We repack raisins and sultanas, and two people a shift still lift every carton from the pallets to the packing line.
We ask for a design of a three-bay gantry cell that takes the cartons off the pallets and lays them on one belt line.

1. Quantity: one cell a year.
2. Cartons are closed, 400 x 270 x 150 mm, 12.5 kg, packed tight. Other goods later may weigh 25 kg. Layers interlock, so cartons lie both ways; all must leave lying the same way.
3. Three pallets stand ready at once: EUR pallets (1,200 x 800 x 144 mm) and, after a changeover, 1,200 x 1,000 mm. Stacks reach 1,500 mm. Every carton must be reached.
4. Output: 8 cartons a minute from the whole cell, two shifts, five days a week.
5. Cartons leave at the left, 1,000 mm above the floor, into our next machine.
6. Space: 7.0 m wide, 3.2 m deep against the hall's rear wall, 5.3 m clear height. The door is 3.0 x 3.0 m.
7. Mass on the slab: 2,700 kg at most, without pallets, cartons and electrical cabinet.
8. Pallet trucks enter each bay from the front: 1,350 mm clear width, 2,000 mm height, no sill.
9. Nobody may reach moving parts (ISO 13855, ISO 13857). A stop or power cut must not drop a load.
10. Supplies: 400 V three-phase, 32 A; air at 6 bar.
11. Dry hall, 5 to 35 °C. The belt line is wiped down every shift.
12. Price aim: 240,000 euros installed.
13. The maker is a special-machinery builder with machining, sheet-metal, welding and printing shops, and suppliers for castings, mouldings, forgings, extrusions, gears, coatings and automation parts.

# The design

**How many gantries, and how fast**

Eight cartons a minute is one every 7.5 s. The worst carton lies in the front row of the lowest layer. If the belt runs behind the pallets, that carton travels 1.5 m back and about 1 m up. At 1.25 m/s and 2.5 m/s² the moves there and back take about 7 s. Gripping, releasing and slow running near the operator bring this to about 10 s. One gantry serving all three pallets is therefore too slow. One per bay has 22.5 s, and when a truck changes one pallet the other two still have 15 s each. I take three equal gantries, 1,800 mm apart.

Each has a bridge running front to rear (Y), a carriage across the bay (X), a mast (Z) and a wrist (C). With 5.3 m of headroom the mast can be one rigid piece. A telescopic mast would save height that nobody needs and add a second set of guides.

**Holding a carton that has no free sides**

Tight packing leaves no room for jaws, so I grip from above by vacuum. Eight 63 mm bellows cups seal on a mean diameter of 47 mm. At 60 kPa each holds 0.06 x 1,735 mm² = 104 N, or 830 N together. A 25 kg load lifted at 2.5 m/s² asks 25 x 12.3 = 310 N. The cup plate floats 12 mm on four pins against springs, so the mast need not stop to the millimetre. The ejector's valve is normally open and air stays on at a stop, so the carton stays held.

**What each axis must push**

I estimate 14 kg for head and wrist, 38 for the mast, 22 for the carriage and 52 for the bridge.

- Z moves 77 kg with the load: 77 x 12.3 = 950 N. A 1.5 kW servo through 10:1 drives a 40-tooth, module 2 pinion. The gearbox allows 38 N m, which is 950 N at 40 mm, and 1,520 N at peak. The 8 N m brake holds 8 x 10 / 0.04 = 2,000 N against a weight of 755 N.
- Y moves 151 kg: 151 x 2.5 = 378 N plus friction. A 750 W servo at 10:1 gives 370 N rated and 590 N peak at a 32-tooth, 8 mm pitch pulley. At 3,000 rpm that is 1.28 m/s. X moves 99 kg with the same motor, ratio and pulley.
- C turns a 25 kg carton held at its middle (0.49 kg m²) to 180 degrees/s in 0.25 s with 6 N m. The 200 W servo at 50:1 is rated for 28 N m.

For Z a belt would be cheaper, but a snapped belt drops the load. A 25 mm ball screw with 1.9 m free length whips near 800 rpm, yet at 25 mm lead it needs 3,000. Rack and pinion has neither fault. On the level axes a broken belt drops nothing, so X and Y use steel-corded belts.

Each bridge runs on two Y units 1,395 mm apart. Two motors would keep it square, but the price aim speaks against three more servos and drives. One motor drives both pulleys through a 30 x 2 mm tube, 1,185 mm long. With half the peak torque, 12 N m, the tube twists 0.0055 rad, so the far belt lags 0.2 mm.

Overruns of X, Y and Z end in hydraulic absorbers with 25 mm stroke, rated 136 J. Z is the worst at 117 J, but its motor's rotor adds about 17 J. That leaves next to nothing, so Z needs stronger absorbers than the model has.

**Stiffness where it counts**

The mast hangs lowest with its foot 2,010 mm under the lower guide blocks. Head and load (39 kg) push sideways with 98 N. Counting the aluminium section alone, the carton sways about 4 mm. A carton lying across the belt has 18 mm free on each side in the 436 mm lane, so I accept that.

The bridge is a 200 x 60 x 6 mm aluminium tube that sags under 0.1 mm. Two X profiles, 120 mm apart in height, lie on seats milled in one set-up; the upper one drives, the lower one guides and carries the end stops.

The frame is mild steel hollow section: posts and runways 110 x 60 x 6, beams 60 x 60 x 4. A runway taken as a simple beam sags about 1 mm under 1,090 N. Fore and aft the posts are weak: one bay's overrun pushes 5.6 kN, which would move eight free-standing posts 15 mm. A diagonal in each side frame stops that. It rises to the rear, over the conveyor.

A common 10 mm base plate would make levelling easy, but 5.5 x 2.3 m of it weighs about 990 kg and breaks the slab limit. Each post gets its own foot with levelling screws.

The 3 m door splits the frame into four welded side frames and three welded tops. They join on stubs inside the beam ends. Welding distorts, so the pads under the Y units are milled level afterwards.

**Making one of each**

At one cell a year no pattern, mould or private extrusion die pays back. Apart from the wound float springs, everything is sawn, laser-cut, bent, milled or turned from stock, and rails, gearboxes, cups and chains are bought. X, Y and guide profiles share one 60 x 50 mm stock section. The large moving parts are aluminium. The conveyor's sides, beds, legs and rollers are stainless steel because they are wiped down daily.

**Belt line**

Three sections run on slider beds, each with a 0.25 kW geared motor at its left end, at 0.3 m/s. Eight 12.5 kg cartons on the longest section drag about 294 N at a friction of 0.3. The motor gives 32 N m / 0.0555 m = 577 N. Eight at 25 kg would drag 588 N, so heavy goods must not queue over that whole section until it gets a stronger geared motor.

**An open front that still protects**

Doors would stand in the trucks' way, so each opening has a light curtain. The front row of cartons begins only 166 mm behind it. A full-speed Y stop with the drive at its peak force takes an estimated 0.35 s with a 12.5 kg carton, and needs 560 mm. I therefore let the safely limited speed fall to 200 mm/s at the front row. Mesh with 19.5 mm slots closes the sides, and panels run back to the hall's wall.

**Cables, assembly, service**

Three energy chains a bay carry one hybrid cable for each of the three servos that travel, a bus cable and one air hose to the head. The first chain lies in a tray to the left of the bridge.

Side frames and tops are screwed together and levelled, then the conveyor goes in through the side frames. Belt units are built on the bench. The left Y unit is clamped first. The right one stays loose until the bridge has been pushed along it, then its toe clamps are tightened. Stop blocks follow, because they cover the outer clamps. Then come carriage, mast, wrist and head. To change the braked Z motor, the mast is let down onto its upper absorber.

**Check against the brief**

The model doesn't yet have the changes named below; those to guarding, load holding and pallet guides hold up its release.

- One a year: met, without pattern, mould or private die.
- 25 kg: met when gripped in the middle (310 of 830 N). Gripped 80 mm off, a 12.5 kg carton asks 45 N of the worst cup, but 25 kg would ask 90 of 104 N, so heavy goods must be gripped centrally.
- Same direction on the belt: met, the wrist turns 180 degrees. Of the two cartons drawn loose on the belt, one still lies lengthways and must be turned across.
- Reach: met. Cups go down to 240 mm, and the lowest layer's top is at 294. A carried carton clears a 1,500 mm stack by 190. For 1,000 mm pallets the guides are re-anchored.
- 8 a minute: met by calculation, to be tested. With 100 mm/s at the front row, the 3 s for gripping, releasing and slow running at most double, so the worst carton takes up to 13 s of its 15. The mast must make its 1 m stroke farther back, as at the front row that would take 10 s each way. Two shifts: the life of rails, gearboxes, belts and chains has yet to be worked out.
- Outlet at 1,000 mm: met, the left section's belt top is drawn at that height.
- Space: met in use, 6.23 x 2.84 m, and 4.72 m high with the mast up. Lowering a mast in from straight above takes about 5.6 m, too much for 5.3 m, so it must be raised from below and capped afterwards: 2,376 mm long, it stands free under the carriage at 2,559 mm. Door: met, a side frame is 2.49 x 2.45 m.
- Mass: 2,350 kg estimated, which leaves 350 kg for the added guards and air receiver; to be confirmed by weighing with them.
- Truck opening: no sill, and met from 60 mm above the floor up, with 1,550 x 2,384 mm. Missed below that: the flared ends of the pallet guides reach into the opening and leave about 910 mm, which suits a truck no wider than its 800 mm pallet. The guides must be 200 mm shorter in front, which sets these ends behind the opening.
- Guarding: missed at the carton outlet until the next machine's guard closes it, and at the slots round the belt and under the floor ties (105 to 175 mm), where an arm can reach in and a gantry comes nearer than 850 mm. Mesh must close the slots that no carton uses, and a tunnel over the belt must keep hands off the gantries at the side frames and outlet. The 850 mm only covers slots up to 120 mm, and the cartons are 150 mm high, so the tunnel's length has to be worked out, and whether it leaves room for laying down. The curtain relies on the speed limit, which is worked out for Y with a 12.5 kg carton, with only 6 mm to spare at the front row, and still to be proven for 25 kg and for X and Z. As 25 kg asks 2,000 x 0.2 x 12.5 / 590 = 8 mm more, the limit there must be 100 mm/s on all three, which saves 51 mm on Y. The wrist must turn only farther back, as a turning carton's corners swing toward the curtain. An arm reaches over the curtain's 1,825 mm top, so it must extend to the front beam at 2,384 mm. At the right the bridge's end passes above the mesh at 2,506 mm, where ISO 13857 asks 2,700 for a crushing hazard, so a cover must enclose its path.
- No dropped load: the brake holds the mast; how long the cups hold if air fails is to be tested. A power cut can also stop the compressor, so an air receiver must feed the ejectors until the cartons are let down, for which a battery must open the masts' brakes in short steps. The receiver's size has to be worked out and adds mass.
- Supplies: met at rated load, where the motor currents add up to 28.5 A; their peaks add up to about 81 A, so starts must be staggered and the drives' draw from the feed worked out, then tested against 32 A. Air: not shown, as the ejectors are rated at the full 6 bar; pressure losses and consumption must be worked out.
- Hall and wiping: stainless conveyor and sealed bearings serve this; to be tested. The bought parts' ranges must be checked against 5 to 35 °C. Whoever wipes the belt stands unseen behind the curtain, so the bay must stay locked until reset from outside.
- Price: not costed; parts, shop hours and installation must be added up against 240,000 euros. Shared Y motors, one profile section and stock material serve it.

design.py (build123d, millimetres) builds the pieces and their assembly, and ends with product, the parts list, where each made piece names the folder of its shop programs. Its other words: bodies: what moves as one, the first standing still; joins: how the copies of a body hold; joints: a tree, each at 0 in the pose drawn; stops: copies that meet at the end of a range; couples: gears, screws, belts and cables; springs: their two ends; cables: drawn only; order: each copy with the way it comes from, and how far; show: about six seconds of the product at work; stands: false if it is held, hung or bolted down; mounted: what a wall, door or bench holds; yearly: how many are made in a year; spec: the ratings, loads, sizes and flows of such a product; drives: what moves each axis; tools: tool points with their payload; tolerances: datums, sizes and fits that matter, by piece. Part 1 of 5:

FILE: design.py
"""Three-bay gantry cell that takes cartons off pallets and lays them on a belt line."""
import math
from collections import defaultdict
from contextlib import contextmanager

from build123d import *


POSES = {"left": (385, 1850, 1600, 0), "centre": (125, 1060, 1820, -17), "right": (435, 1850, 1600, 0)}
X_TRAVEL, Y_TRAVEL, Z_TRAVEL, C_TRAVEL, FLOAT = (-285, 575), (320, 1940), (650, 2250), (-135, 45), 12  # head and carton stay off the braces and behind the curtain

# ---- Frame
BAY, DEPTH, SEAT_Z = 1800, 2300, 2450
SEAT_L, SEAT_W, SEAT_T = 80, 104, 6  # pads under the Y units, milled level after welding
TOP = SEAT_Z - SEAT_T
POST_W, POST_D, POST_WALL = 110, 60, 6  # posts and runways
BEAM, BEAM_WALL = 60, 4
STUB, STUB_WALL, STUB_L, STUB_SCREWS = 50, 6, 80, (20, 60)  # splices inside the beams' ends
FOOT, FOOT_T, FOOT_PITCH, CAP_T = 250, 15, 190, 4
SPAN, CLEAR = BAY - POST_W, DEPTH - 2 * POST_D
RUNWAYS = (-495, BAY / 2)  # middles of the two Y units
TIE_Z = 280  # middle of the floor ties
TIE_PORTS, FLOOR_BAR_Z = (170, 2045), 125  # the safety leads enter a tie from below and leave on top
BRACE, BRACE_WALL, BRACE_ANGLE, BRACE_Z, BRACE_SIDE = 40, 4, 42, 380, 25
UPRIGHT, UPRIGHT_WALL, UPRIGHT_H = 160, 8, 4000
UPRIGHTS = ((-2140, 2600), (2990, 2600))
GUARD, GUARD_WALL, GUARD_SIDE = 25, 2, 30
GUARD_RAILS = (347.5, 1352.5, 2357.5)  # middles of the bottom, middle and top rail
GUARD_SCREWS = (500, 1500, 2200)
PACKER_T = 6  # a guard is this much shorter than the gap between its posts
MESH_W, MESH_H, MESH_WIRE, MESH_PITCH = (CLEAR - PACKER_T) / 2 - 2 * GUARD, 980, 2.5, (22, 98)  # slots under 20: 120 to the hazard (ISO 13857)
GUARD_POST_Y = POST_D + 2 * GUARD + MESH_W
# Round the conveyor and behind the frame no slot is over 180 (ISO 13857)
INFILL_W, SHORT_INFILL_W = 390, 300  # in front of the conveyor, and in front of a gearmotor
APRON_Y, APRON_Z, APRON_T, APRON_SCREWS = (1580, 2230), 1175, 6, (1630, 1905, 2180)  # clear sheet over the cartons
SILL_Y, SILL_Z, SILL_SCREWS = (1625, 2065), (255, 680), [(y, TIE_Z + z) for y in (1700, 1990) for z in (-12, 12)]  # under the conveyor
RETURN_FOOT = 170  # lowest rail of the panels that run back to the hall's wall
CURTAIN, CURTAIN_T, CURTAIN_Y, CURTAIN_Z, STANDOFF = 45, 2, 40, (190, 1950), 25
STANDOFFS = (235, 925, 1385, 1845)  # the lowest beam lies under 300 (ISO 13855)
PANEL_W, PANEL_H, PANEL_T, PANEL_Z = 62, 190, 2, 1522
BUTTONS = (64, 29, -6, -57)  # over the panel's middle; the last is the emergency stop
PANEL_SCREWS = [(x, z) for x in (-23, 23) for z in (-87, 87)]
PANEL_WINDOW, CONTACTS, STATION_PORT_Z = (46, 166), (40, 30, 43), 200  # the wired station enters its post as one
LADDER_X, LADDER_W, LADDER_Z, LADDER_SCREWS = -705, 150, (250, TOP), (-45, 45)
BOX_Z, BOX_H, BOX_EAR = 560, 220, 122  # terminal box of a bay
EARTH_X, EARTH_Z = 10, 330  # the frame's earth screw
TROUGH_L, TROUGH_W, TROUGH_H, DUCT_T = 1790, 120, 30, 2
TRAY_Y, TRAY_W, TRAY_SCREWS, SHEET = (420, 2100), 210, (520, 1010, 1500, 1990), 3
PALLET_X, PALLET_Y, PALLET_ROOM, GUIDE_L, STOP_L = 195, 215, 810, 1200, 900  # for EUR pallets (EN 13698-1); for 1,000 wide ones the guides are anchored 200 further apart
ANGLE, ANGLE_WALL, NOSE_L, FLARE = 60, 6, 200, 15  # pallet guides and guide rods open by this angle
CUTTER_R = 8.5  # hollow corners of deep milled outlines and windows

# ---- Shock absorbers, M25 x 1.5. An axis's range ends at the plunger, and an overrun has the stroke beyond
# From full speed, with 25 kg and the drive at its peak, one takes 70 J on Y, 97 J on X and 117 J on Z
ABSORBER_D, ABSORBER_L, ABSORBER_PROUD, STROKE = 25, 106, 10, 25
ABSORBER_THREAD, STOP_GAP = {ABSORBER_D: 1.5}, ABSORBER_PROUD + STROKE

# ---- Belt units of X and Y: x along the profile from its drive end, z up from its back
PROFILE_W, PROFILE_H, SKIM = 60, 50, 0.5  # a stock section, bought by the metre; its deck and back are milled parallel
CHAMBER_W, CHAMBER_Z = 36, (9, 38)  # the belt's return run
GROOVE_Z, GROOVE_D = (6, 13), 4
Y_LENGTH, X_LENGTH, GUIDE_LENGTH = 1970, 1440, 1500
Y_REAR, X_LEFT = 2306, -503  # drive ends of the profiles
TOE_CLAMPS, TOE_SCREW = [450 + 575 * k for k in range(4)], 39
HEEL_Y, TOE_RELIEF, TOE_SLOT, TOE_SCREW_L = 6, 1, 4, 20
BELT_W, BELT_T, BELT_Z, BELT_PITCH, TEETH = 30, 2.5, 103.5, 8, 32  # HTD 8M
BELT_GROOVE = BELT_W + 1
PULLEY_D, TOOTH_GAP, TOOTH_DEPTH = 80.1, 6, 3.4  # HTD 32-8M; slots for the belt's teeth under the clamps
IDLER_D = PULLEY_D - 2 * TOOTH_DEPTH  # the tips of the belt's teeth run on it
PULLEY_FLANGE, PULLEY_FLANGE_T, PULLEY_FLARE = (66, 81, 87), 1.5, 0.5  # diameters of a flange's bore, bend and rim
PULLEY_X, PULLEY_Z = 50, BELT_Z - PULLEY_D / 2
CHEEK_T, IDLER_CHEEK_T, IDLER_REACH = 18, 12, 85
CHEEK_SCREWS, CHEEK_DOWELS = ((15, 32), (40, 22), (65, 32)), ((7, 19), (73, 19))
STOP_T, STOP_H, STOP_Z, STOP_SCREWS = 20, 48, 90, (-10, 10)  # 2 under the belt's teeth
SWITCH_SIDE, SWITCH_PROUD = 21, 7  # a switch trips 12 before the plunger is met, and is 3 clear at the end of the stroke
X_STOP_T, X_STOP_W, X_STOP_FOOT, X_STOP_SCREWS = 25, 44, (75, 16), [(x, y) for x in (-42, -64) for y in (-12, 12)]
Y_STOP_T, Y_STOP_W, Y_STOP_FOOT, Y_STOP_SCREWS, Y_STOP_Z = 30, 38, (70, 20), [(x, 29) for x in (-15, 20, 55)], 66
SLIDE_L, SLIDE_W, SLIDE_T, SLIDE_BLOCKS = 200, 80, 20, 55
CLAMP_L, CLAMP_W, CLAMP_T, CLAMP_SCREW, TONGUE_W = 28, 62, 6, 24, 36
CLAMP_TEETH, TOOTH_SLOT = [BELT_PITCH * (1 - k) for k in range(6)], BELT_W - 2  # from a clamp's screws, outward
GEAR_CIRCLE = 70  # gearbox flanges
SEAT_6005, SEAT_6006, HOUSING_6002 = 25 + 0.012, 30 + 0.012, 32 - 0.02  # m5 and N7: the ring that turns is pressed
HOUSING_6005, HOUSING_6006, SEAT_6002 = 47, 55, 15 - 0.012  # H7 and g6: the ring that stands slides
WIDTH_6006, WAVE_GAP, SPIGOT_D = 13, 1.5, 50
# Profile rails: width, height, screw, depth of its counterbore; blocks: width, length, height, holes across and along
RAILS = {25: (23, 22, 6, 9), 20: (20, 17.5, 5, 8.5)}
BLOCKS = {25: (48, 84, 36, 35, 35), 20: (44, 77.5, 30, 32, 36)}
RAIL_PITCH = 120  # every second hole of the rail
Y_RAIL, X_RAIL, Z_RAIL = (25, 1880), (88, 1095), (330, 2040)  # start and length

# ---- Bridge: y from the wrist axis
X_SEAT, X_SEAT_W, BRIDGE_D, BRIDGE_H, BRIDGE_WALL = 181, 63, 60, 200, 6  # milled seats of the X profiles
BRIDGE_X, BRIDGE_Y = (RUNWAYS[0] - SLIDE_W / 2, RUNWAYS[1] + SLIDE_W / 2), X_SEAT - SKIM
BRIDGE_MID, BRIDGE_Z = BRIDGE_Y + BRIDGE_D / 2, SEAT_Z + PROFILE_H + BLOCKS[25][2] + SLIDE_T
BRIDGE_SCREWS = [(x, y) for x in (-29, 29) for y in (-14, 14)]
BRIDGE_END_T, BRIDGE_END_SCREWS, STRIKER = 15, (-55, 55), (0, 40)  # end plates; their tongues meet the Y absorbers
X_LEVELS = (2600, 2720)  # middles of the guide profile and the belt unit
BACK_SCREWS = [70 + 240 * k for k in range(6)]
X_TRAY, X_TRAY_W, X_TRAY_Z, X_TRAY_SCREWS = (-400, 850), 116, 2560, (-300, 100, 400, 700)
BRIDGE_PORT, BRIDGE_BOX, IO_SCREWS = (-400, 2660), (-290, 2715), (-52, 52)
Y_ARM_SCREWS, Y_ARM_Z = (-520, -470), 2615

# ---- Carriage: x from the middle between the mast's rails, y from the wrist axis
MAST_MID = -12.5
PLATE_W, PLATE_T, PLATE_Y, PLATE_Z = 176, 26, 75, (2565, 2985)
X_BLOCKS, Z_BLOCKS, Z_RAILS, SHAFT_WAY = 45, (2660, 2942), 37.5, (38, 11)
MODULE, PINION_TEETH, PINION_W, PINION_Z = 2, 40, 20, 2850
RACK_W, RACK_H, RACK_TEETH, RACK_START, RACK_X = 16, 25, 278, 535, 5  # six teeth at least lie beyond the pinion at each end
RACK_SCREWS = [40 + 185 * k for k in range(10)]
Z_CHEEK_T, Z_CHEEK_SCREWS, Z_CHEEK_DOWELS = 15, (-68, -52, 52, 68), (-36, 36)
OILER_Z, OILER_SCREWS = 2911, (-19, 19)
END_SCREWS, END_T, ARM_T = (-40, 40), 6, 4
X_ARM_X, X_ARM_SCREWS, X_ARM_Z = -45, (-14, 14), 2797

# ---- Mast, about the wrist axis, z from its foot
MAST_X, MAST_Y, MAST_WALL, MAST_BACK = (-60, 35), 45, 4, 8
MAST_BORE, MAST_CORNER, RIB_W, RIB_H, MAST_SKIM = 62, 14, 10, 20, 1
MAST_L = PLATE_Z[1] + END_T + STOP_GAP - Z_TRAVEL[0]
MAST_PORTS = [(x, y) for x in (-24, 24) for y in (-38, 38)]
MAST_STOP_H, MAST_STOP_D, MAST_STOP_SCREWS, MAST_CAP_T = 45, 62, (-14, 14), 25
MAST_STOP_Z = PLATE_Z[0] - END_T - STOP_GAP - Z_TRAVEL[1] - MAST_STOP_H / 2
HATCH_Z, HATCH, COVER, COVER_T = 275, (48, 120), (86, 150), 2  # the way to the wrist servo's plug
COVER_SCREWS = [(y, z) for y in (-36, 36) for z in (-65, 65)]
TAB_X, TAB_Z, TAB_H, TAB_T, TAB_SCREWS = (-95, -5), 378, 30, 3, (-48, -25)
MAST_CABLE_Z, MAST_LINK_Z = 290, 400
PINION_Y = MAST_Y + RACK_H - MODULE + MODULE * PINION_TEETH / 2

# ---- Energy chains: width, thickness, bend radius
CHAINS = {"Y": (80, 36, 125), "X": (64, 28, 105), "Z": (40, 20, 62)}
LINK_L, LINK_WALL, LINK_EAR, LINK_SCREW = 50, 3.5, 7, {"Y": 5, "X": 5, "Z": 4}  # end links
Y_CHAIN_X, Y_CHAIN_END, Y_ARM_Y = -690, 1700, 205
Z_CHAIN_Y, Z_CHAIN_END = -2, 3030

# ---- Wrist and head, z from the mast's foot
WRIST_L, WRIST_W, WRIST_PLATE_T, WRIST_H = 190, 110, 15, 47
WRIST_SCREWS = [(x, y) for x in (-78, 78) for y in (-38, 38)]
RING_D, RING_BORE, RING_T, RING_Z, RING_CIRCLES = 95, 35, 15, -32, (45, 83)  # crossed-roller ring
NECK_D, FLANGE_D, FLANGE_T, FLANGE_Z, FLANGE_CIRCLE, FLANGE_RECESS = 60, 100, 12, -95, 80, 50  # ISO 9409-1-80-6-M8
WRIST_GEAR_CIRCLE = 52
DISC_D, DISC_T = 230, 38
STOP_PIN_D, STOP_PIN_L, STOP_PIN_IN, STOP_PIN_R, STOP_PIN_ANGLE = 10, 35, 14, 70, 135  # one on the disc, between two under the housing
HANGING_PIN_SEAT = STOP_PIN_D - 0.02  # N7: the housing's two m6 pins hang by their press fit
HEAD_L, HEAD_W, BODY_H, BODY_WALL = 220, 160, 60, 8
BODY_Z = FLANGE_Z - DISC_T - BODY_H
BODY_SCREWS = [(x, y) for x in (-60, 60) for y in (-50, 50)]
FLOAT_PINS = [(x, y) for x in (-90, 90) for y in (-55, 55)]
FLOAT_T, BUSH_FLANGE, PIN_L, FLOAT_SWITCH_X = 12, 3, 40, 88
PIN_D, PIN_SEAT, PIN_STEM, STEM_HOLE = 10, 5, 13, 8.4  # a float pin's ground shank stands in a bored seat, and a lock nut holds its M8 stem
BUSH_D, BALL_BUSH_D, BALL_BUSH_L = 21, 17, 26  # KH1026 ball bushings
SPRING_L = PIN_L - FLOAT_T - BUSH_FLANGE
FLOAT_Z = BODY_Z - PIN_L + BUSH_FLANGE
CUP_PLATE_Z, CUP_PLATE_T, CUP_D, CUP_H, CAGE_T, CAGE_SCREWS, CAGE_END_SCREWS = -372, 15, 63, 38, 4, (-45, 45), (-30, 30)
CUP_GRID = [(i, j) for i in (-1, 0, 1) for j in (-1, 0, 1) if i or j]
CUPS = [(80 * i, 65 * j) for i, j in CUP_GRID]
PIPE_D, PIPE_PITCH = 13.157, 1.337  # G1/4
EJECTOR_SCREWS, MANIFOLD_SCREWS = (-35, 65), (-62, 62)
SHELF_X, SHELF_W, SHELF_T, SHELF_SCREWS = (-295, -96), 100, 6, [(-103, -28), (-103, 28)]
VALVE_X, VALVE_SCREWS, EYE_X = -220, (-42, 42), -160
GROMMET_D, PORT_D, EYE_LEAD = 14, 25, 37  # holes for the small and the large grommet

# ---- Conveyor sections: left end and length
SECTIONS = {"left": (-3115, 2200), "centre": (-905, 1770), "right": (875, 1770)}
CONVEYOR_Y, CONVEYOR_Z, CONVEYOR_W, BAND_W, BAND_T = 1850, 1000, 460, 410, 3
SIDE_Z, SIDE_T, SIDE_FLANGE = (845, 997), 4, 50
ROLLER_D, ROLLER_WALL, ROLLER_L, ROLLER_END, DISC_WEB = 108, 3, 440, 60, 6
CROWN, CROWN_L = 1, 60  # the rollers' ends taper, which tracks the belt
LUG_X, LUG_W, LUG_H, LUG_T, JACK_Z, JACK_L, UNIT_D = 70, 30, 29, 10, 17, 70, 58  # take-up screws at the tail roller
TAKE_UP = (-30, 10)  # a new belt is spliced with the tail roller right in; it stands here as run in
BED_NOSE = 25  # from the drive roller's axis: the bed's end stands 3 off the roller and guards its nip (EN 619)
STAY_D, STAYS = 16, (872, 942)  # across the middle of a section, under and over the belt's return
ROLLER_Z = CONVEYOR_Z - BAND_T - ROLLER_D / 2
SHAFT_BAR, JOURNAL = 22, 20 - 0.02  # h8, in the bearing units and the geared motor
SHAFT_D, SHAFT_OVER, DRIVE_OVER, UNIT_BOLTS, ARM_REACH = 20, 35, 138, (-45, 45), 100
LEG, LEG_WALL, LEG_END, LEG_Y, LEG_TIE_Z, PAD, PAD_T = 50, 3, 150, 200, 350, 90, 6
ROD_D, ROD_Z, ROD_END, ROD_FLARE, ROD_BEND = 12, 1033, 10, 60, 30
ROD_Y = (CONVEYOR_W - ROD_D) / 2
BRACKET_W, BRACKET_T, BRACKET_END, BRACKET_SCREWS, EYE_END, EYE_Z = 25, 15, 235, (920, 945), 400, 1015
JUNCTION_END, JUNCTION_SCREWS, BOND_END = 340, (-78, 78), 490  # junction box and earth screw
GATE, GATE_WALL, GATE_H, GATE_END, BEACON_Y, BEACON_SCREWS = 40, 4, 1640, 190, -180, (-43, 43)
CARTON = (400, 270, 150)
PALLET = (800, 1200, 144)  # EUR pallet

# ---- Screws: pitch, clearance hole, head, counterbore
METRIC = {4: (0.7, 4.5, 7, 8), 5: (0.8, 5.5, 8.5, 10), 6: (1, 6.6, 10, 11), 8: (1.25, 9, 13, 15), 10: (1.5, 11, 16, 18)}
CLINCH = {4: (5.4, 7.9, 2), 6: (8.7, 11, 4)}  # clinch nuts: hole, body, its height
SWITCH_THREAD, JACK_THREAD = {8: 1}, {12: 1.75}  # M8 x 1 and M12
DOWEL_D, DOWEL_L = 6, 20
LEAD_IN, BEND = 0.5, 1.5  # chamfer at a fit; inner bend radius in thicknesses
KEYWAYS = {14: (5, 9.3), 20: (6, 12.8), 25: (8, 15.8)}  # DIN 6885, by bore: width, and reach from the axis
UP, DOWN, LEFT, RIGHT, FRONT, BACK = (0, 0, 1), (0, 0, -1), (-1, 0, 0), (1, 0, 0), (0, -1, 0), (0, 1, 0)
LOW, HIGH = (Align.CENTER, Align.CENTER, Align.MIN), (Align.CENTER, Align.CENTER, Align.MAX)


# ==== Features. A hole is given by its mouth and the way its face looks.
def facing(point, way):
    return Location(Plane(origin=point, z_dir=way))


def drill(points, way, d, depth):
    with Locations(*[facing(p, way) for p in points]):
        Cylinder(d / 2, depth, align=HIGH, mode=Mode.SUBTRACT)


def tap(points, way, m, depth):
    """A blind thread, with its core hole three pitches deeper."""
    pitch = METRIC[m][0]
    drill(points, way, m, depth)
    drill(points, way, m - pitch, depth + 3 * pitch)


def clearance(points, way, m, depth, sunk=0):
    drill(points, way, METRIC[m][1], depth)
    if sunk:
        drill(points, way, METRIC[m][3], sunk)


def fit_bore(points, way, d, depth):
    """An H7 bore with its lead-in."""
    drill(points, way, d, depth)
    with Locations(*[facing(p, way) for p in points]):
        Cone(d / 2, d / 2 + LEAD_IN, LEAD_IN, align=HIGH, mode=Mode.SUBTRACT)


def boss(points, way, d, height):
    with Locations(*[facing(p, way) for p in points]):
        Cylinder(d / 2, height, align=LOW)


def block(x, y, z, mode=Mode.ADD):
    """A box between pairs of coordinates; a single number is a width about 0."""
    spans = [sorted(s) if isinstance(s, tuple) else (-s / 2, s / 2) for s in (x, y, z)]
    with Locations(tuple((a + b) / 2 for a, b in spans)):
        Box(*(b - a for a, b in spans), mode=mode)


def spin(*profile):
    """Revolves (diameter, z) corners about Z."""
    with BuildSketch(Plane.XZ) as section:
        Polygon(*[(d / 2, z) for d, z in profile], align=None)
    revolve(section.sketch, Axis.Z)


def plate(corners, radius, thickness, plane=Plane.XY):
    """Extrudes an outline with rounded corners."""
    with BuildSketch(plane) as outline:
        Polygon(*corners, align=None)
        fillet(outline.vertices(), radius)
    extrude(outline.sketch, thickness, dir=plane.z_dir)


def notched(corners, hollow, thickness, plane=Plane.XY):
    """Extrudes an outline whose first corners, so many as are hollow, have the cutter's radius."""
    with BuildSketch(plane) as outline:
        Polygon(*corners, align=None)
        fillet([outline.vertices().sort_by_distance(corner)[0] for corner in corners[:hollow]], CUTTER_R)
    extrude(outline.sketch, thickness, dir=plane.z_dir)


def window(face, size, wall):
    with BuildSketch(face) as opening:
        RectangleRounded(*size, CUTTER_R)
    extrude(opening.sketch, -wall, mode=Mode.SUBTRACT)


def rectangle(x0, x1, y0, y1):
    return [(x0, y0), (x1, y0), (x1, y1), (x0, y1)]


def tube(w, h, wall, start, end, plane=Plane.XY):
    """A hollow section along the plane's normal."""
    with BuildSketch(plane.offset(start)) as section:
        RectangleRounded(w, h, 1.5 * wall)
        RectangleRounded(w - 2 * wall, h - 2 * wall, 0.5 * wall, mode=Mode.SUBTRACT)
    extrude(section.sketch, end - start)


def folded(x, y, t, front=0, back=0):
    """Sheet on z = 0 with flanges bent up at its front and back edge."""
    (y0, y1), high = y, max(front, back)
    with BuildSketch(Plane.YZ.offset(x[0])) as section:
        for inset, mode in ((0, Mode.ADD), (t, Mode.SUBTRACT)):
            with Locations(((y0 + y1) / 2 + (-50 if not front else 50 if not back else 0), high)):
                RectangleRounded(y1 - y0 + (0 if front and back else 100) - 2 * inset, 2 * (high - inset), (BEND + 1) * t - inset, mode=mode)
        Polygon(*rectangle(y0, y1, 0, high), align=None, mode=Mode.INTERSECT)
    extrude(section.sketch, x[1] - x[0])


def keyway(bore, z):
    """On the +x side."""
    width, reach = KEYWAYS[bore]
    block((0, reach), width, z, Mode.SUBTRACT)


def keyseat(d, width, depth, middle, length):
    with BuildSketch(Plane.YZ.offset(d / 2 - depth)) as seat:
        with Locations((0, middle)):
            SlotOverall(length, width, rotation=90)
    extrude(seat.sketch, depth, mode=Mode.SUBTRACT)


def tooth_slots(clamps, y, top):
    """Across the belt's groove: under each clamp, six teeth of the belt lie in them."""
    with BuildSketch(Plane.XY.offset(top)) as slots:
        with Locations(*[(x, y) for x in tooth_places(clamps)]):
            SlotCenterToCenter(TOOTH_SLOT, TOOTH_GAP, rotation=90)
    extrude(slots.sketch, -BELT_T - TOOTH_DEPTH, mode=Mode.SUBTRACT)


def tooth_places(clamps):
    return sorted(x + math.copysign(1, x) * tooth for x in clamps for tooth in CLAMP_TEETH)


def circle_of(d, count, z, start=0):
    return [(d / 2 * math.cos(a), d / 2 * math.sin(a), z) for a in (math.radians(start + 360 * k / count) for k in range(count))]


def rail_holes(rail):
    start, length = rail
    count = int((length - 40) // RAIL_PITCH) + 1
    return [start + (length - (count - 1) * RAIL_PITCH) / 2 + k * RAIL_PITCH for k in range(count)]


def block_holes(size):
    """Along and across the rail."""
    across, along = BLOCKS[size][3:]
    return [(i * along / 2, j * across / 2) for i in (-1, 1) for j in (-1, 1)]


def link_ears(axis):
    reach = CHAINS[axis][0] / 2 + LINK_WALL + LINK_EAR
    return (-reach, reach)


def link_height(axis):
    """From the face that an end link is screwed to, to the middle of its chain."""
    return CHAINS[axis][1] / 2 + LINK_WALL


Y_CHAIN_Z = TOP - POST_D + SHEET + link_height("Y")
Y_ARM_TOP = Y_CHAIN_Z + 2 * CHAINS["Y"][2] - link_height("Y")
X_CHAIN_Y, X_CHAIN_END = BRIDGE_Y + BRIDGE_D + X_TRAY_W / 2, 120
X_CHAIN_Z = X_TRAY_Z + SHEET + link_height("X")
X_ARM_TOP = X_CHAIN_Z + 2 * CHAINS["X"][2] - link_height("X")
Z_CHAIN_X = -MAST_BORE / 2 - MAST_WALL - link_height("Z")
Z_ARM_X = Z_CHAIN_X - 2 * CHAINS["Z"][2] - link_height("Z")
PLATE_BACK, PLATE_CORE = PLATE_Y + PLATE_T, PLATE_Y + PLATE_T / 2
Z_SWITCHES = ((0, PLATE_BACK + 14), (60, PLATE_Y - 13))  # upper and lower


# ==== Frame
def make_foot_plate():
    with BuildPart() as part:
        plate(rectangle(-FOOT / 2, FOOT / 2, -FOOT / 2, FOOT / 2), 10, FOOT_T)
        drill([(x * FOOT_PITCH / 2, y * FOOT_PITCH / 2, FOOT_T) for x in (-1, 1) for y in (-1, 1)], UP, 18, FOOT_T)  # for M16 floor anchors
        drill(circle_of(FOOT_PITCH, 4, FOOT_T), UP, *JACK_THREAD, FOOT_T)  # for the screws that level it until it is grouted
        drill([(0, 0, FOOT_T)], UP, 20, FOOT_T)  # vents the post
    return part.part


def post(curtains=False, station=False, earth=False):
    """Its back looks into the cell."""
    with BuildPart() as part:
        tube(POST_W, POST_D, POST_WALL, FOOT_T, TOP - CAP_T)
        for face in (1,) if curtains else (1, -1):
            drill([(s * GUARD_SIDE, face * POST_D / 2, z) for s in (-1, 1) for z in GUARD_SCREWS], (0, face, 0), 6, POST_WALL)
        for s in (-1, 1) if curtains else ():
            drill([(s * POST_W / 2, CURTAIN_Y - POST_D / 2, z) for z in STANDOFFS], (s, 0, 0), 6, POST_WALL)
        if station:
            window(Plane((0, -POST_D / 2, PANEL_Z), RIGHT, FRONT), PANEL_WINDOW, POST_WALL)
            drill([(x, -POST_D / 2, PANEL_Z + z) for x, z in PANEL_SCREWS], FRONT, 4, POST_WALL)
            drill([(0, POST_D / 2, STATION_PORT_Z)], BACK, PORT_D, POST_WALL)  # the station's cable leaves under the floor tie
        if earth:
            drill([(EARTH_X, POST_D / 2, EARTH_Z)], BACK, 6, POST_WALL)
    return part.part


def make_corner_post():
    return post(curtains=True, earth=True)


def make_station_post():
    return post(curtains=True, station=True)


def make_rear_post():
    return post()


def make_post_cap():
    with BuildPart() as part:
        plate(rectangle(-POST_W / 2, POST_W / 2, -POST_D / 2, POST_D / 2), 1.5 * POST_WALL, CAP_T)
    return part.part


STUB_PLACES, STUB_PLAY = [s * (SPAN / 2 - x) for s in (-1, 1) for x in STUB_SCREWS], (BEAM - STUB) / 2 - BEAM_WALL


def make_beam_stub():
    """Welded to a post, with the seam ground flush; four screws draw the beam against its top and back."""
    with BuildPart() as part:
        tube(STUB, STUB, STUB_WALL, 0, STUB_L, Plane.YZ)
        drill([(x, -STUB_PLAY, STUB / 2) for x in STUB_SCREWS], UP, 8, STUB_WALL)
        drill([(x, STUB / 2, -STUB_PLAY) for x in STUB_SCREWS], BACK, 8, STUB_WALL)
    return part.part


def cross_beam():
    tube(BEAM, BEAM, BEAM_WALL, -SPAN / 2, SPAN / 2, Plane.YZ)
    for way in (UP, BACK):
        clearance([Vector(x, 0, 0) + Vector(way) * BEAM / 2 for x in STUB_PLACES], way, 8, BEAM_WALL)


def make_front_beam():
    with BuildPart() as part:
        cross_beam()
    return part.part


def make_rear_beam():
    """Top and bottom at the rear; both carry the cable ladder."""
    with BuildPart() as part:
        cross_beam()
        drill([(LADDER_X + x, -BEAM / 2, 0) for x in LADDER_SCREWS], FRONT, 5, BEAM_WALL)
    return part.part


def make_runway():
    with BuildPart() as part:
        tube(POST_W, POST_D, POST_WALL, -POST_D - CLEAR, -POST_D, Plane.XZ)
        drill([(s * TOE_SCREW, y, POST_D / 2) for s in (-1, 1) for y in TOE_CLAMPS], UP, 9, POST_WALL)  # for the tap and the screws' tips
        drill([(-POST_W / 2, y, 0) for y in TRAY_SCREWS], LEFT, 6, POST_WALL)
    return part.part


def make_seat_pad():
    with BuildPart() as part:
        block(SEAT_W, SEAT_L, (0, SEAT_T))
        drill([(s * TOE_SCREW, 0, SEAT_T) for s in (-1, 1)], UP, 6, SEAT_T)
    return part.part


TIE_SCREWS = [(10, 500), (10, 1750), (-20, 2140), (20, 2140)]  # hold the cable troughs


def make_floor_tie():
    with BuildPart() as part:
        tube(BEAM, BEAM, BEAM_WALL, -POST_D - CLEAR, -POST_D, Plane.XZ)
        drill([(x, y, BEAM / 2) for x, y in TIE_SCREWS], UP, 5, BEAM_WALL)
        drill([(-BEAM / 2, y, z - TIE_Z) for y, z in SILL_SCREWS], LEFT, 6, BEAM_WALL)
        for y, s in zip(TIE_PORTS, (-1, 1)):
            drill([(0, y, s * BEAM / 2)], (0, 0, s), PORT_D, BEAM_WALL)
    return part.part


def make_floor_bar():
    """Halves the slot under a floor tie."""
    with BuildPart() as part:
        tube(BRACE, BRACE, BRACE_WALL, -POST_D - CLEAR, -POST_D, Plane.XZ)
    return part.part


BRACE_L = CLEAR / math.cos(math.radians(BRACE_ANGLE))


def make_brace():
    """Mitred at both ends to the upright faces of the posts."""
    with BuildPart() as part:
        tube(BRACE, BRACE, BRACE_WALL, -BRACE, BRACE_L + BRACE, Plane.YZ)
        for x, keep in ((0, Keep.TOP), (BRACE_L, Keep.BOTTOM)):
            split(bisect_by=Plane((x, 0, 0), z_dir=Vector(1, 0, 0).rotate(Axis.Y, BRACE_ANGLE)), keep=keep)
    return part.part


CABINET_Z, CABINET_SCREWS = 1255, [(x, z) for x in (-50, 50) for z in (-240, 240)]


def make_upright():
    with BuildPart() as part:
        tube(UPRIGHT, UPRIGHT, UPRIGHT_WALL, FOOT_T, UPRIGHT_H)
        drill([(x, -UPRIGHT / 2, CABINET_Z + z) for x, z in CABINET_SCREWS], FRONT, 8, UPRIGHT_WALL)
    return part.part


def make_upright_cap():
    with BuildPart() as part:
        plate(rectangle(-UPRIGHT / 2, UPRIGHT / 2, -UPRIGHT / 2, UPRIGHT / 2), 1.5 * UPRIGHT_WALL, CAP_T)
    return part.part


def guard_stile(bottom):
    with BuildPart() as part:
        tube(GUARD, GUARD, GUARD_WALL, bottom - GUARD / 2, GUARD_RAILS[2] + GUARD / 2)
        clearance([(0, GUARD / 2, z) for z in GUARD_SCREWS if z > bottom], BACK, 6, GUARD, GUARD_WALL)  # the head passes the near wall and clamps the far one
    return part.part


def make_guard_stile():
    return guard_stile(GUARD_RAILS[0])


def make_short_guard_stile():
    return guard_stile(GUARD_RAILS[1])


def make_long_guard_stile():
    return guard_stile(RETURN_FOOT)


def make_guard_post():
    with BuildPart() as part:
        tube(GUARD, 2 * GUARD, GUARD_WALL, GUARD_RAILS[0] - GUARD / 2, GUARD_RAILS[2] + GUARD / 2)
    return part.part


def guard_rail(length, screws=()):
    with BuildPart() as part:
        tube(GUARD, GUARD, GUARD_WALL, -length / 2, length / 2, Plane.XZ)
        if screws:
            clearance([(GUARD / 2, y, 0) for y in screws], RIGHT, 5, GUARD)
    return part.part


def make_guard_rail():
    return guard_rail(MESH_W)


def make_infill_rail():
    return guard_rail(INFILL_W)


def make_short_infill_rail():
    return guard_rail(SHORT_INFILL_W)


def make_apron_rail():
    return guard_rail(MESH_W, [y - GUARD_POST_Y - GUARD - MESH_W / 2 for y in APRON_SCREWS])


def make_apron():
    with BuildPart() as part:
        block(APRON_T, APRON_Y, (APRON_Z, GUARD_RAILS[1] + GUARD / 2))
        clearance([(APRON_T / 2, y, GUARD_RAILS[1]) for y in APRON_SCREWS], RIGHT, 6, APRON_T)  # wide, so that the sheet can grow
    return part.part


def make_sill_plate():
    """x is the height."""
    with BuildPart() as part:
        folded(SILL_Z, SILL_Y, SHEET, GUARD, GUARD)
        clearance([(z, y, 0) for y, z in SILL_SCREWS], DOWN, 6, SHEET)
    return part.part


def make_guard_packer():
    """Its thickness is picked on site."""
    with BuildPart() as part:
        plate(rectangle(-GUARD / 2, GUARD / 2, -GUARD, GUARD), 3, PACKER_T)
        drill([(0, 0, 0)], DOWN, 9, PACKER_T)
    return part.part


def make_curtain_guard():
    """A channel round the light curtain; x is the height."""
    with BuildPart() as part:
        folded(CURTAIN_Z, (-CURTAIN / 2, CURTAIN / 2), CURTAIN_T, CURTAIN, CURTAIN)
        clearance([(z, 0, 0) for z in STANDOFFS], DOWN, 6, CURTAIN_T)
    return part.part


def sleeve(d, bore, length):
    with BuildPart() as part:
        spin((bore, 0), (d - 1, 0), (d, 0.5), (d, length - 0.5), (d - 1, length), (bore, length))
    return part.part


def make_standoff():
    return sleeve(14, 6.6, STANDOFF)


def make_button_plate():
    with BuildPart() as part:
        plate(rectangle(-PANEL_W / 2, PANEL_W / 2, -PANEL_H / 2, PANEL_H / 2), 4, PANEL_T)
        drill([(0, z, 0) for z in BUTTONS], DOWN, 22.5, PANEL_T)  # IEC 60947-5-1 buttons
        clearance([(x, z, 0) for x, z in PANEL_SCREWS], DOWN, 4, PANEL_T)
    return part.part


def make_cable_ladder():
    """x is the height."""
    with BuildPart() as part:
        folded(LADDER_Z, (-LADDER_W / 2, LADDER_W / 2), DUCT_T, 35, 35)
        with BuildSketch():
            with Locations(*[(800 + 150 * k, 0) for k in range(11)]):
                RectangleRounded(115, LADDER_W - 40, 8)
        extrude(amount=DUCT_T, mode=Mode.SUBTRACT)
        clearance([(z, y, 0) for z in (TIE_Z, TOP - BEAM / 2) for y in LADDER_SCREWS], DOWN, 5, DUCT_T)
        drill([(BOX_Z + s * BOX_EAR, y, 0) for s in (-1, 1) for y in LADDER_SCREWS], DOWN, CLINCH[4][0], DUCT_T)
    return part.part


TROUGH_SCREWS = [(x, y) for x in (-TROUGH_L / 2 + 15, TROUGH_L / 2 - 15) for y in (0,)] + [(x, 40) for x in (-635, 615)]
PLUG_BOX_SCREWS = [(-TROUGH_L / 2 + x, 0) for x in (40, 170)]


def make_cable_trough():
    with BuildPart() as part:
        folded((-TROUGH_L / 2, TROUGH_L / 2), (-TROUGH_W / 2, TROUGH_W / 2), DUCT_T, TROUGH_H, TROUGH_H)
        clearance([(x, y, 0) for x, y in TROUGH_SCREWS], DOWN, 5, DUCT_T)
        drill([(x, y, 0) for x, y in PLUG_BOX_SCREWS], DOWN, CLINCH[4][0], DUCT_T)
    return part.part


def make_y_chain_tray():
    """x runs to the rear; y from the runway's side."""
    middle = RUNWAYS[0] - POST_W / 2 - Y_CHAIN_X
    with BuildPart() as part:
        folded(TRAY_Y, (0, TRAY_W), SHEET, POST_D, POST_D)
        clearance([(y, 0, POST_D / 2) for y in TRAY_SCREWS], FRONT, 6, SHEET)
        clearance([(Y_CHAIN_END, middle + e, 0) for e in link_ears("Y")], DOWN, 5, SHEET)
    return part.part


def floor_angle(length):
    block(length, (0, ANGLE), (0, ANGLE_WALL))
    block(length, (0, ANGLE_WALL), (0, ANGLE))


def anchored_angle(length):
    with BuildPart() as part:
        floor_angle(length)
        drill([(s * (length / 2 - 100), 36, 0) for s in (-1, 1)], DOWN, 13.5, ANGLE_WALL)
    return part.part


def make_pallet_guide():
    return anchored_angle(GUIDE_L)


def make_pallet_nose():
    """Mitred at both ends, so that it flares either guide."""
    with BuildPart() as part:
        floor_angle(NOSE_L)
        for s in (-1, 1):
            split(bisect_by=Plane((s * NOSE_L / 2, 0, 0), z_dir=Vector(s, 0, 0).rotate(Axis.Z, s * FLARE)), keep=Keep.BOTTOM)
    return part.part


def make_pallet_stop():
    return anchored_angle(STOP_L)


# ==== Belt units
PROFILE_OUTLINE = [(s * y, z) for s in (1, -1) for y, z in (
    (PROFILE_W / 2 - 1, -SKIM), (PROFILE_W / 2, 1 - SKIM), (PROFILE_W / 2, GROOVE_Z[0]), (PROFILE_W / 2 - GROOVE_D, GROOVE_Z[0]),
    (PROFILE_W / 2 - GROOVE_D, GROOVE_Z[1]), (PROFILE_W / 2, GROOVE_Z[1]), (PROFILE_W / 2, PROFILE_H + SKIM - 2), (PROFILE_W / 2 - 2, PROFILE_H + SKIM))[::s]]
PROFILE_HOLLOW = rectangle(-CHAMBER_W / 2, CHAMBER_W / 2, *CHAMBER_Z)
DECK, FLANK = PROFILE_H - CHAMBER_Z[1], (PROFILE_W - CHAMBER_W) / 2
# Along the profiles: the slide's middle at the ends of its range, and the faces that carry the switches and the absorbers
Y_ENDS, X_ENDS = [Y_REAR - y - BRIDGE_MID for y in Y_TRAVEL[::-1]], [x + MAST_MID - X_LEFT for x in X_TRAVEL]
Y_SWITCHES = [end + s * (SLIDE_L / 2 + STOP_GAP) for s, end in zip((-1, 1), Y_ENDS)]
Y_STOPS = [end + edge + s * STOP_GAP for s, end, edge in zip((-1, 1), Y_ENDS, STRIKER)]
X_STOPS = [end + s * (PLATE_W / 2 + STOP_GAP) for s, end in zip((-1, 1), X_ENDS)]


def at_both_ends(faces, screws):
    """The screws of two blocks that look at each other."""
    return [(face + s * x, v) for s, face in zip((1, -1), faces) for x, v in screws]


def axis_profile(length, size, rail):
    with BuildSketch(Plane.YZ) as section:
        Polygon(*PROFILE_OUTLINE, align=None)
        Polygon(*PROFILE_HOLLOW, align=None, mode=Mode.SUBTRACT)
    extrude(section.sketch, length)
    block((0, length), PROFILE_W + 2, (0, PROFILE_H), Mode.INTERSECT)
    drill([(x, 0, PROFILE_H) for x in rail_holes(rail)], UP, RAILS[size][2], DECK)


def belt_unit_holes(length, switches):
    drill([(x, y, PROFILE_H) for x, y in at_both_ends(switches, [(-STOP_T / 2, y) for y in STOP_SCREWS])], UP, 5, DECK)
    for s in (-1, 1):
        drill([(x, s * PROFILE_W / 2, z) for x, z in at_both_ends((0, length), CHEEK_SCREWS)], (0, s, 0), 6, FLANK)
        fit_bore([(x, s * PROFILE_W / 2, z) for x, z in CHEEK_DOWELS], (0, s, 0), DOWEL_D, FLANK)


def make_y_profile():
    with BuildPart() as part:
        axis_profile(Y_LENGTH, 25, Y_RAIL)
        belt_unit_holes(Y_LENGTH, Y_SWITCHES)
        for s in (-1, 1):
            drill([(x, s * PROFILE_W / 2, z) for x, z in at_both_ends(Y_STOPS, Y_STOP_SCREWS)], (0, s, 0), 8, FLANK)
    return part.part


def make_x_profile():
    with BuildPart() as part:
        axis_profile(X_LENGTH, 20, X_RAIL)
        belt_unit_holes(X_LENGTH, X_STOPS)
        drill([(x, 0, 0) for x in BACK_SCREWS], DOWN, 6, CHAMBER_Z[0])
    return part.part


def make_guide_profile():
    with BuildPart() as part:
        axis_profile(GUIDE_LENGTH, 20, X_RAIL)
        drill([(x, y, PROFILE_H) for x, y in at_both_ends(X_STOPS, X_STOP_SCREWS)], UP, 8, DECK)
        drill([(x, 0, 0) for x in BACK_SCREWS], DOWN, 6, CHAMBER_Z[0])
    return part.part


def drive_cheek(hand):
    """Inner face on z = 0; y is the height over the profile's back, times the hand. The left one's bearing floats against a wave washer."""
    outline = [(80, 2), (80, 48), (24, 48), (-22, 104), (-92, 104), (-92, 23), (-60, 2)]
    x, y, seat = -PULLEY_X, hand * PULLEY_Z, WIDTH_6006 + WAVE_GAP * (hand > 0)
    with BuildPart() as part:
        plate([(u, hand * v) for u, v in outline][::hand], 8, CHEEK_T)
        fit_bore([(x, y, 0)], DOWN, HOUSING_6006, seat)  # for the 6006 bearing
        fit_bore([(x, y, CHEEK_T)], UP, SPIGOT_D, CHEEK_T - seat)  # for the gearbox's spigot; the bearing's shoulder
        clearance([(x + u, y + v, 0) for u, v, _ in circle_of(GEAR_CIRCLE, 4, 0, 45)], DOWN, 5, CHEEK_T, 6)
        clearance([(u, hand * v, CHEEK_T) for u, v in CHEEK_SCREWS], UP, 6, CHEEK_T, 8)
        fit_bore([(u, hand * v, CHEEK_T) for u, v in CHEEK_DOWELS], UP, DOWEL_D, CHEEK_T)
    return part.part


def make_left_drive_cheek():
    return drive_cheek(1)


def make_right_drive_cheek():
    return drive_cheek(-1)


def make_idler_cheek():
    """The axle lies in a slot and is drawn outward by a screw through the end."""
    with BuildPart() as part:
        plate([(80, 2), (80, 48), (10, 48), (-20, 85), (-IDLER_REACH, 85), (-IDLER_REACH, 42), (-40, 2)], 8, IDLER_CHEEK_T)
        with BuildSketch():
            with Locations((-PULLEY_X, PULLEY_Z)):
                SlotCenterToCenter(16, 15.2)
        extrude(amount=IDLER_CHEEK_T, mode=Mode.SUBTRACT)
        clearance([(-IDLER_REACH, PULLEY_Z, IDLER_CHEEK_T / 2)], LEFT, 6, IDLER_REACH - PULLEY_X)
        clearance([(u, v, 0) for u, v in CHEEK_SCREWS], DOWN, 6, IDLER_CHEEK_T)
    return part.part


PULLEY_W, PULLEY_BORE, PULLEY_ENDS, HUB_D, HUB_SCREW = 32, 36, (-75, 44), 38, 23
KEYED_FROM, BROACH_WAY = 9, 20  # behind the gearbox's shaft the bore is wider than the keyway reaches


def make_pulley_shaft():
    """The pulley is pressed on against the hub. The gearbox enters at +z, where a set screw locks its key; the link shaft's coupling grips -z."""
    half, seat, tight, (tail, nose) = PULLEY_W / 2, PROFILE_W / 2, PULLEY_BORE + 0.05, PULLEY_ENDS  # s6
    with BuildPart() as part:
        spin((BROACH_WAY, tail), (29, tail), (SEAT_6006, tail + 0.5), (SEAT_6006, -seat), (PULLEY_BORE - 1, -seat), (tight, 0.5 - seat), (tight, half),
             (HUB_D, half), (HUB_D, seat), (SEAT_6006, seat), (SEAT_6006, nose - 0.5), (29, nose), (15, nose), (14, nose - 0.5), (14, KEYED_FROM), (BROACH_WAY, KEYED_FROM))
        keyway(14, (KEYED_FROM, nose))
        drill([(HUB_D / 2, 0, HUB_SCREW)], RIGHT, 6, 13)
    return part.part


IDLER_W, IDLER_RIM = 38, 87
IDLER_COLLAR = IDLER_W / 2 - 9


def make_idler():
    """Its flanges guide the belt; a 6002 bearing sits in each end."""
    half = IDLER_W / 2
    side = [(28, IDLER_COLLAR), (HOUSING_6002, IDLER_COLLAR), (HOUSING_6002, half - 0.5), (33, half), (IDLER_RIM, half), (IDLER_RIM, half - 2), (IDLER_D, half - 3)]
    with BuildPart() as part:
        spin(*side, *[(d, -z) for d, z in side[::-1]])
    return part.part


def make_idler_axle():
    half = PROFILE_W / 2 + IDLER_CHEEK_T
    side = [(19, IDLER_COLLAR), (SEAT_6002, IDLER_COLLAR), (SEAT_6002, half - 0.5), (14, half), (0, half)]
    with BuildPart() as part:
        spin(*side, *[(d, -z) for d, z in side[::-1]])
        drill([(8, 0, s * (half - IDLER_CHEEK_T / 2)) for s in (-1, 1)], RIGHT, 6, 16)
    return part.part


def make_idler_spacer():
    return sleeve(20, 15.1, (PROFILE_W - IDLER_W) / 2)


def make_switch_block():
    """Carries an end switch, under the belt."""
    with BuildPart() as part:
        block(STOP_T, PROFILE_W - 2, (0, STOP_H))
        clearance([(0, y, STOP_H) for y in STOP_SCREWS], UP, 5, STOP_H, 6)
        drill([(STOP_T / 2, s * SWITCH_SIDE, STOP_Z - PROFILE_H) for s in (-1, 1)], RIGHT, 8, STOP_T)  # M8 x 1
    return part.part


X_STOP_Z, ABSORBER_WALL = X_SEAT - PLATE_CORE - PROFILE_H, 18


def make_stop_block():
    """Stands on the guide profile with its face on x = 0, and holds an X absorber in line with the carriage plate; y is the height."""
    (reach, foot), top = X_STOP_FOOT, X_STOP_Z + ABSORBER_WALL
    with BuildPart() as part:
        notched([(-X_STOP_T, foot), (-reach, foot), (-reach, 0), (0, 0), (0, top), (-X_STOP_T, top)], 1, X_STOP_W, Plane.XY.offset(-X_STOP_W / 2))
        drill([(0, X_STOP_Z, 0)], RIGHT, ABSORBER_D, X_STOP_T)
        clearance([(x, 0, z) for x, z in X_STOP_SCREWS], FRONT, 8, foot)
    return part.part


def make_side_stop_block():
    """Lies against a Y profile's outer side with its face on x = 0, and holds a Y absorber; y is the height over the profile's back."""
    (reach, foot), top, level = Y_STOP_FOOT, Y_STOP_Z + ABSORBER_WALL, Y_STOP_SCREWS[0][1]
    low, high = level - foot / 2, level + foot / 2
    with BuildPart() as part:
        notched([(0, high), (0, top), (-Y_STOP_T, top), (-Y_STOP_T, low), (reach, low), (reach, high)], 1, Y_STOP_W, Plane.XY.offset(-Y_STOP_W / 2))
        drill([(0, Y_STOP_Z, 0)], RIGHT, ABSORBER_D, Y_STOP_T)
        clearance([(x, y, Y_STOP_W / 2) for x, y in Y_STOP_SCREWS], UP, 8, Y_STOP_W)
    return part.part


TOE_HEEL, TOE_TIP = PROFILE_W / 2 - TOE_SCREW + 0.5, PROFILE_W / 2 - TOE_SCREW - 3


def make_toe_clamp():
    """About its screw. It stands on its heel, so the screw presses the toe into the profile's groove; the slot lets the profile be aligned."""
    with BuildPart() as part:
        block(40, (TOE_HEEL, 10), (0, 12))
        block(40, (TOE_TIP, 0), (GROOVE_Z[0], 12))
        block(40, (TOE_HEEL, HEEL_Y), (0, TOE_RELIEF), Mode.SUBTRACT)
        with BuildSketch():
            SlotCenterToCenter(TOE_SLOT, METRIC[6][1], rotation=90)
        extrude(amount=12, mode=Mode.SUBTRACT)
    return part.part


Y_CLAMPS, SLIDE_SUNK = (-(SLIDE_L - CLAMP_L) / 2, (SLIDE_L - CLAMP_L) / 2), 14


def make_y_slide():
    with BuildPart() as part:
        plate(rectangle(-SLIDE_L / 2, SLIDE_L / 2, -SLIDE_W / 2, SLIDE_W / 2), 4, SLIDE_T)
        block(SLIDE_L, BELT_GROOVE, (SLIDE_T - BELT_T, SLIDE_T), Mode.SUBTRACT)
        clearance([(s * SLIDE_BLOCKS + x, y, SLIDE_T) for s in (-1, 1) for x, y in block_holes(25)], UP, 6, SLIDE_T, SLIDE_SUNK)
        tooth_slots(Y_CLAMPS, 0, SLIDE_T)
        drill([(x, s * CLAMP_SCREW, SLIDE_T) for x in Y_CLAMPS for s in (-1, 1)], UP, 5, SLIDE_T)
        drill([(y, x, SLIDE_T) for x, y in BRIDGE_SCREWS], UP, 8, SLIDE_T)
        for s in (-1, 1):
            tap([(x, s * SLIDE_W / 2, SLIDE_T / 2) for x in BRIDGE_END_SCREWS], (0, s, 0), 10, 16)
    return part.part


def make_belt_clamp():
    """Keeps the teeth of the belt's end in their slots."""
    side = [(CLAMP_L / 2, CLAMP_W / 2), (-CLAMP_L / 2, CLAMP_W / 2), (-CLAMP_L / 2, TONGUE_W / 2), (CLAMP_TEETH[-1] - BELT_PITCH / 2, TONGUE_W / 2)]
    with BuildPart() as part:
        plate(side + [(x, -y) for x, y in side[::-1]], 3, CLAMP_T)
        clearance([(0, s * CLAMP_SCREW, 0) for s in (-1, 1)], DOWN, 5, CLAMP_T)
    return part.part


LINK_SHAFT_D, LINK_SHAFT_WALL, COUPLING_HUB, BELLOWS_L = 30, 2, 25, 30
LINK_SHAFT_L = RUNWAYS[1] - RUNWAYS[0] + 2 * (PULLEY_ENDS[0] - BELLOWS_L)


def make_link_shaft():
    with BuildPart() as part:
        Cylinder(LINK_SHAFT_D / 2, LINK_SHAFT_L)
        drill([(0, 0, LINK_SHAFT_L / 2)], UP, LINK_SHAFT_D - 2 * LINK_SHAFT_WALL, LINK_SHAFT_L)
    return part.part

# ==== Bridge
def make_bridge_beam():
    """y from its middle, z from its middle."""
    front, back, z = -BRIDGE_D / 2, BRIDGE_D / 2, lambda height: height - BRIDGE_Z - BRIDGE_H / 2
    feet = [(u + x, y) for u in RUNWAYS for x, y in BRIDGE_SCREWS]
    units = [(X_LEFT + x, z(level)) for x in BACK_SCREWS for level in X_LEVELS]
    with BuildPart() as part:
        tube(BRIDGE_D, BRIDGE_H, BRIDGE_WALL, *BRIDGE_X, Plane.YZ)
        for level in X_LEVELS:
            block(BRIDGE_X, (front, front + SKIM), (z(level) - X_SEAT_W / 2, z(level) + X_SEAT_W / 2), Mode.SUBTRACT)
        clearance([(x, y, -BRIDGE_H / 2) for x, y in feet], DOWN, 8, BRIDGE_WALL)
        drill([(x, y, BRIDGE_H / 2) for x, y in feet], UP, 13.5, BRIDGE_WALL)  # for the key
        clearance([(x, front, h) for x, h in units], FRONT, 6, BRIDGE_WALL)
        drill([(x, back, h) for x, h in units], BACK, 13, BRIDGE_WALL)  # for the key
        drill([(BRIDGE_PORT[0], back, z(BRIDGE_PORT[1]))], BACK, PORT_D, BRIDGE_D)
        drill([(x, back, z(X_TRAY_Z + 28)) for x in X_TRAY_SCREWS] + [(x, back, z(Y_ARM_Z)) for x in Y_ARM_SCREWS], BACK, 6, BRIDGE_WALL)
        drill([(BRIDGE_BOX[0] + x, back, z(BRIDGE_BOX[1])) for x in IO_SCREWS], BACK, 4, BRIDGE_WALL)
    return part.part


def make_bridge_end():
    """Closes the beam and takes its tilting moment into the slide's side. x runs to the front, y from the beam's underside."""
    half, foot, tip = BRIDGE_D / 2 - 3, BRIDGE_END_SCREWS[1] + 15, SEAT_Z + Y_STOP_Z - BRIDGE_Z - 10
    side = [(foot, -SLIDE_T), (foot, 10), (half, 10), (half, BRIDGE_H - 3)]
    with BuildPart() as part:
        plate(side + [(-x, y) for x, y in side[::-1]] + [(STRIKER[0], -SLIDE_T), (STRIKER[0], tip), (STRIKER[1], tip), (STRIKER[1], -SLIDE_T)], 3, BRIDGE_END_T)
        clearance([(x, -SLIDE_T / 2, 0) for x in BRIDGE_END_SCREWS], DOWN, 10, BRIDGE_END_T)
    return part.part


def make_x_chain_tray():
    with BuildPart() as part:
        folded(X_TRAY, (0, X_TRAY_W), SHEET, front=40)
        clearance([(x, 0, 28) for x in X_TRAY_SCREWS], FRONT, 6, SHEET)
        clearance([(X_CHAIN_END, X_TRAY_W / 2 + e, 0) for e in link_ears("X")], DOWN, 5, SHEET)
    return part.part


def make_y_chain_arm():
    """Upside down: z from its top, y forward from the bridge beam's back."""
    left, right, reach = Y_CHAIN_X - 62, Y_ARM_SCREWS[1] + 15, BRIDGE_Y + BRIDGE_D - Y_ARM_Y
    with BuildPart() as part:
        folded((left, right), (-ARM_T, reach + LINK_L / 2), ARM_T, front=Y_ARM_TOP - Y_ARM_Z + 15)
        block((BRIDGE_X[0] - 80, right), (-ARM_T, 100), (0, 3 * ARM_T), Mode.SUBTRACT)
        clearance([(x, -ARM_T, Y_ARM_TOP - Y_ARM_Z) for x in Y_ARM_SCREWS], FRONT, 6, ARM_T)
        clearance([(Y_CHAIN_X + e, reach, 0) for e in link_ears("Y")], DOWN, 5, ARM_T)
    return part.part


# ==== Carriage
X_BLOCK_SCREWS = [(s * X_BLOCKS + x, level + z) for s in (-1, 1) for level in X_LEVELS for x, z in block_holes(20)]
Z_BLOCK_SCREWS = [(s * Z_RAILS + x, level + z) for s in (-1, 1) for level in Z_BLOCKS for z, x in block_holes(20)]
X_CLAMPS = (-(PLATE_W - CLAMP_L) / 2 + 1, (PLATE_W - CLAMP_L) / 2 - 1)
PLATE_MID = sum(PLATE_Z) / 2


def make_carriage_plate():
    """Its back on z = 0, y from its middle. The X blocks lie on the back, the Z blocks and the belt on the front."""
    half, y = (PLATE_Z[1] - PLATE_Z[0]) / 2, lambda height: height - PLATE_MID
    with BuildPart() as part:
        plate(rectangle(-PLATE_W / 2, PLATE_W / 2, -half, half), 3, PLATE_T)
        block(PLATE_W, (y(X_LEVELS[1]) - BELT_GROOVE / 2, y(X_LEVELS[1]) + BELT_GROOVE / 2), (PLATE_T - BELT_T, PLATE_T), Mode.SUBTRACT)
        block(PLATE_W, (y(PINION_Z) - SHAFT_WAY[0] / 2, y(PINION_Z) + SHAFT_WAY[0] / 2), (0, SHAFT_WAY[1]), Mode.SUBTRACT)  # the pinion shaft's way
        with BuildSketch():
            with Locations((RACK_X, y(PINION_Z))):
                RectangleRounded(PINION_W + 10, 94, 7)
        extrude(amount=PLATE_T, mode=Mode.SUBTRACT)
        clearance([(x, y(z), PLATE_T) for x, z in X_BLOCK_SCREWS], UP, 5, PLATE_T, 12)
        clearance([(x, y(z), 0) for x, z in Z_BLOCK_SCREWS], DOWN, 5, PLATE_T, 12)
        tooth_slots(X_CLAMPS, y(X_LEVELS[1]), PLATE_T)
        drill([(x, y(X_LEVELS[1]) + s * CLAMP_SCREW, 0) for x in X_CLAMPS for s in (-1, 1)], DOWN, 5, PLATE_T)
        drill([(X_ARM_X + x, y(X_ARM_Z), 0) for x in X_ARM_SCREWS], DOWN, 6, PLATE_T)
        drill([(x, y(Z_BLOCKS[1]), 0) for x in IO_SCREWS] + [(RACK_X + x, y(OILER_Z), 0) for x in OILER_SCREWS], DOWN, 4, PLATE_T)
        for s in (-1, 1):
            tap([(s * PLATE_W / 2, y(PINION_Z) + z, PLATE_T / 2) for z in Z_CHEEK_SCREWS], (s, 0, 0), 6, 14)
            fit_bore([(s * PLATE_W / 2, y(PINION_Z) + z, PLATE_T / 2) for z in Z_CHEEK_DOWELS], (s, 0, 0), DOWEL_D, DOWEL_L / 2 + 2)
            tap([(x, s * half, PLATE_T / 2) for x in END_SCREWS], (0, s, 0), 6, 13)
    return part.part


def z_cheek(geared):
    """Inner face on z = 0, about the pinion's axis; x points to the front. The dowels set the mesh and keep the two cheeks in line."""
    screws, reach = PINION_Y - PLATE_CORE, Z_CHEEK_SCREWS[-1] + 11
    with BuildPart() as part:
        plate([(42, -reach), (42, reach), (5, reach), (-42, 32), (-42, -32), (5, -reach)], 8, Z_CHEEK_T)
        clearance([(screws, z, Z_CHEEK_T) for z in Z_CHEEK_SCREWS], UP, 6, Z_CHEEK_T, 7)
        fit_bore([(screws, z, 0) for z in Z_CHEEK_DOWELS], DOWN, DOWEL_D, Z_CHEEK_T)
        drill([(0, 0, 0)], DOWN, 41, Z_CHEEK_T)
        if geared:
            fit_bore([(0, 0, Z_CHEEK_T)], UP, 60, 3)  # for the gearbox's spigot
            clearance(circle_of(GEAR_CIRCLE, 4, 0, 45), DOWN, 6, Z_CHEEK_T, 7)
        else:
            fit_bore([(0, 0, 0)], DOWN, HOUSING_6005, 12)  # for the 6005 bearing
    return part.part


def make_gear_cheek():
    return z_cheek(True)


def make_bearing_cheek():
    return z_cheek(False)


SHAFT_ENDS, SHAFT_SCREW, SLEEVE_KEY, SLEEVE_DEPTH = (-PLATE_W / 2 - 12, PLATE_W / 2 + 10), 76, 36, 44
RUN_OUT_D = 9  # the sleeve's blind keyway runs out into this cross hole
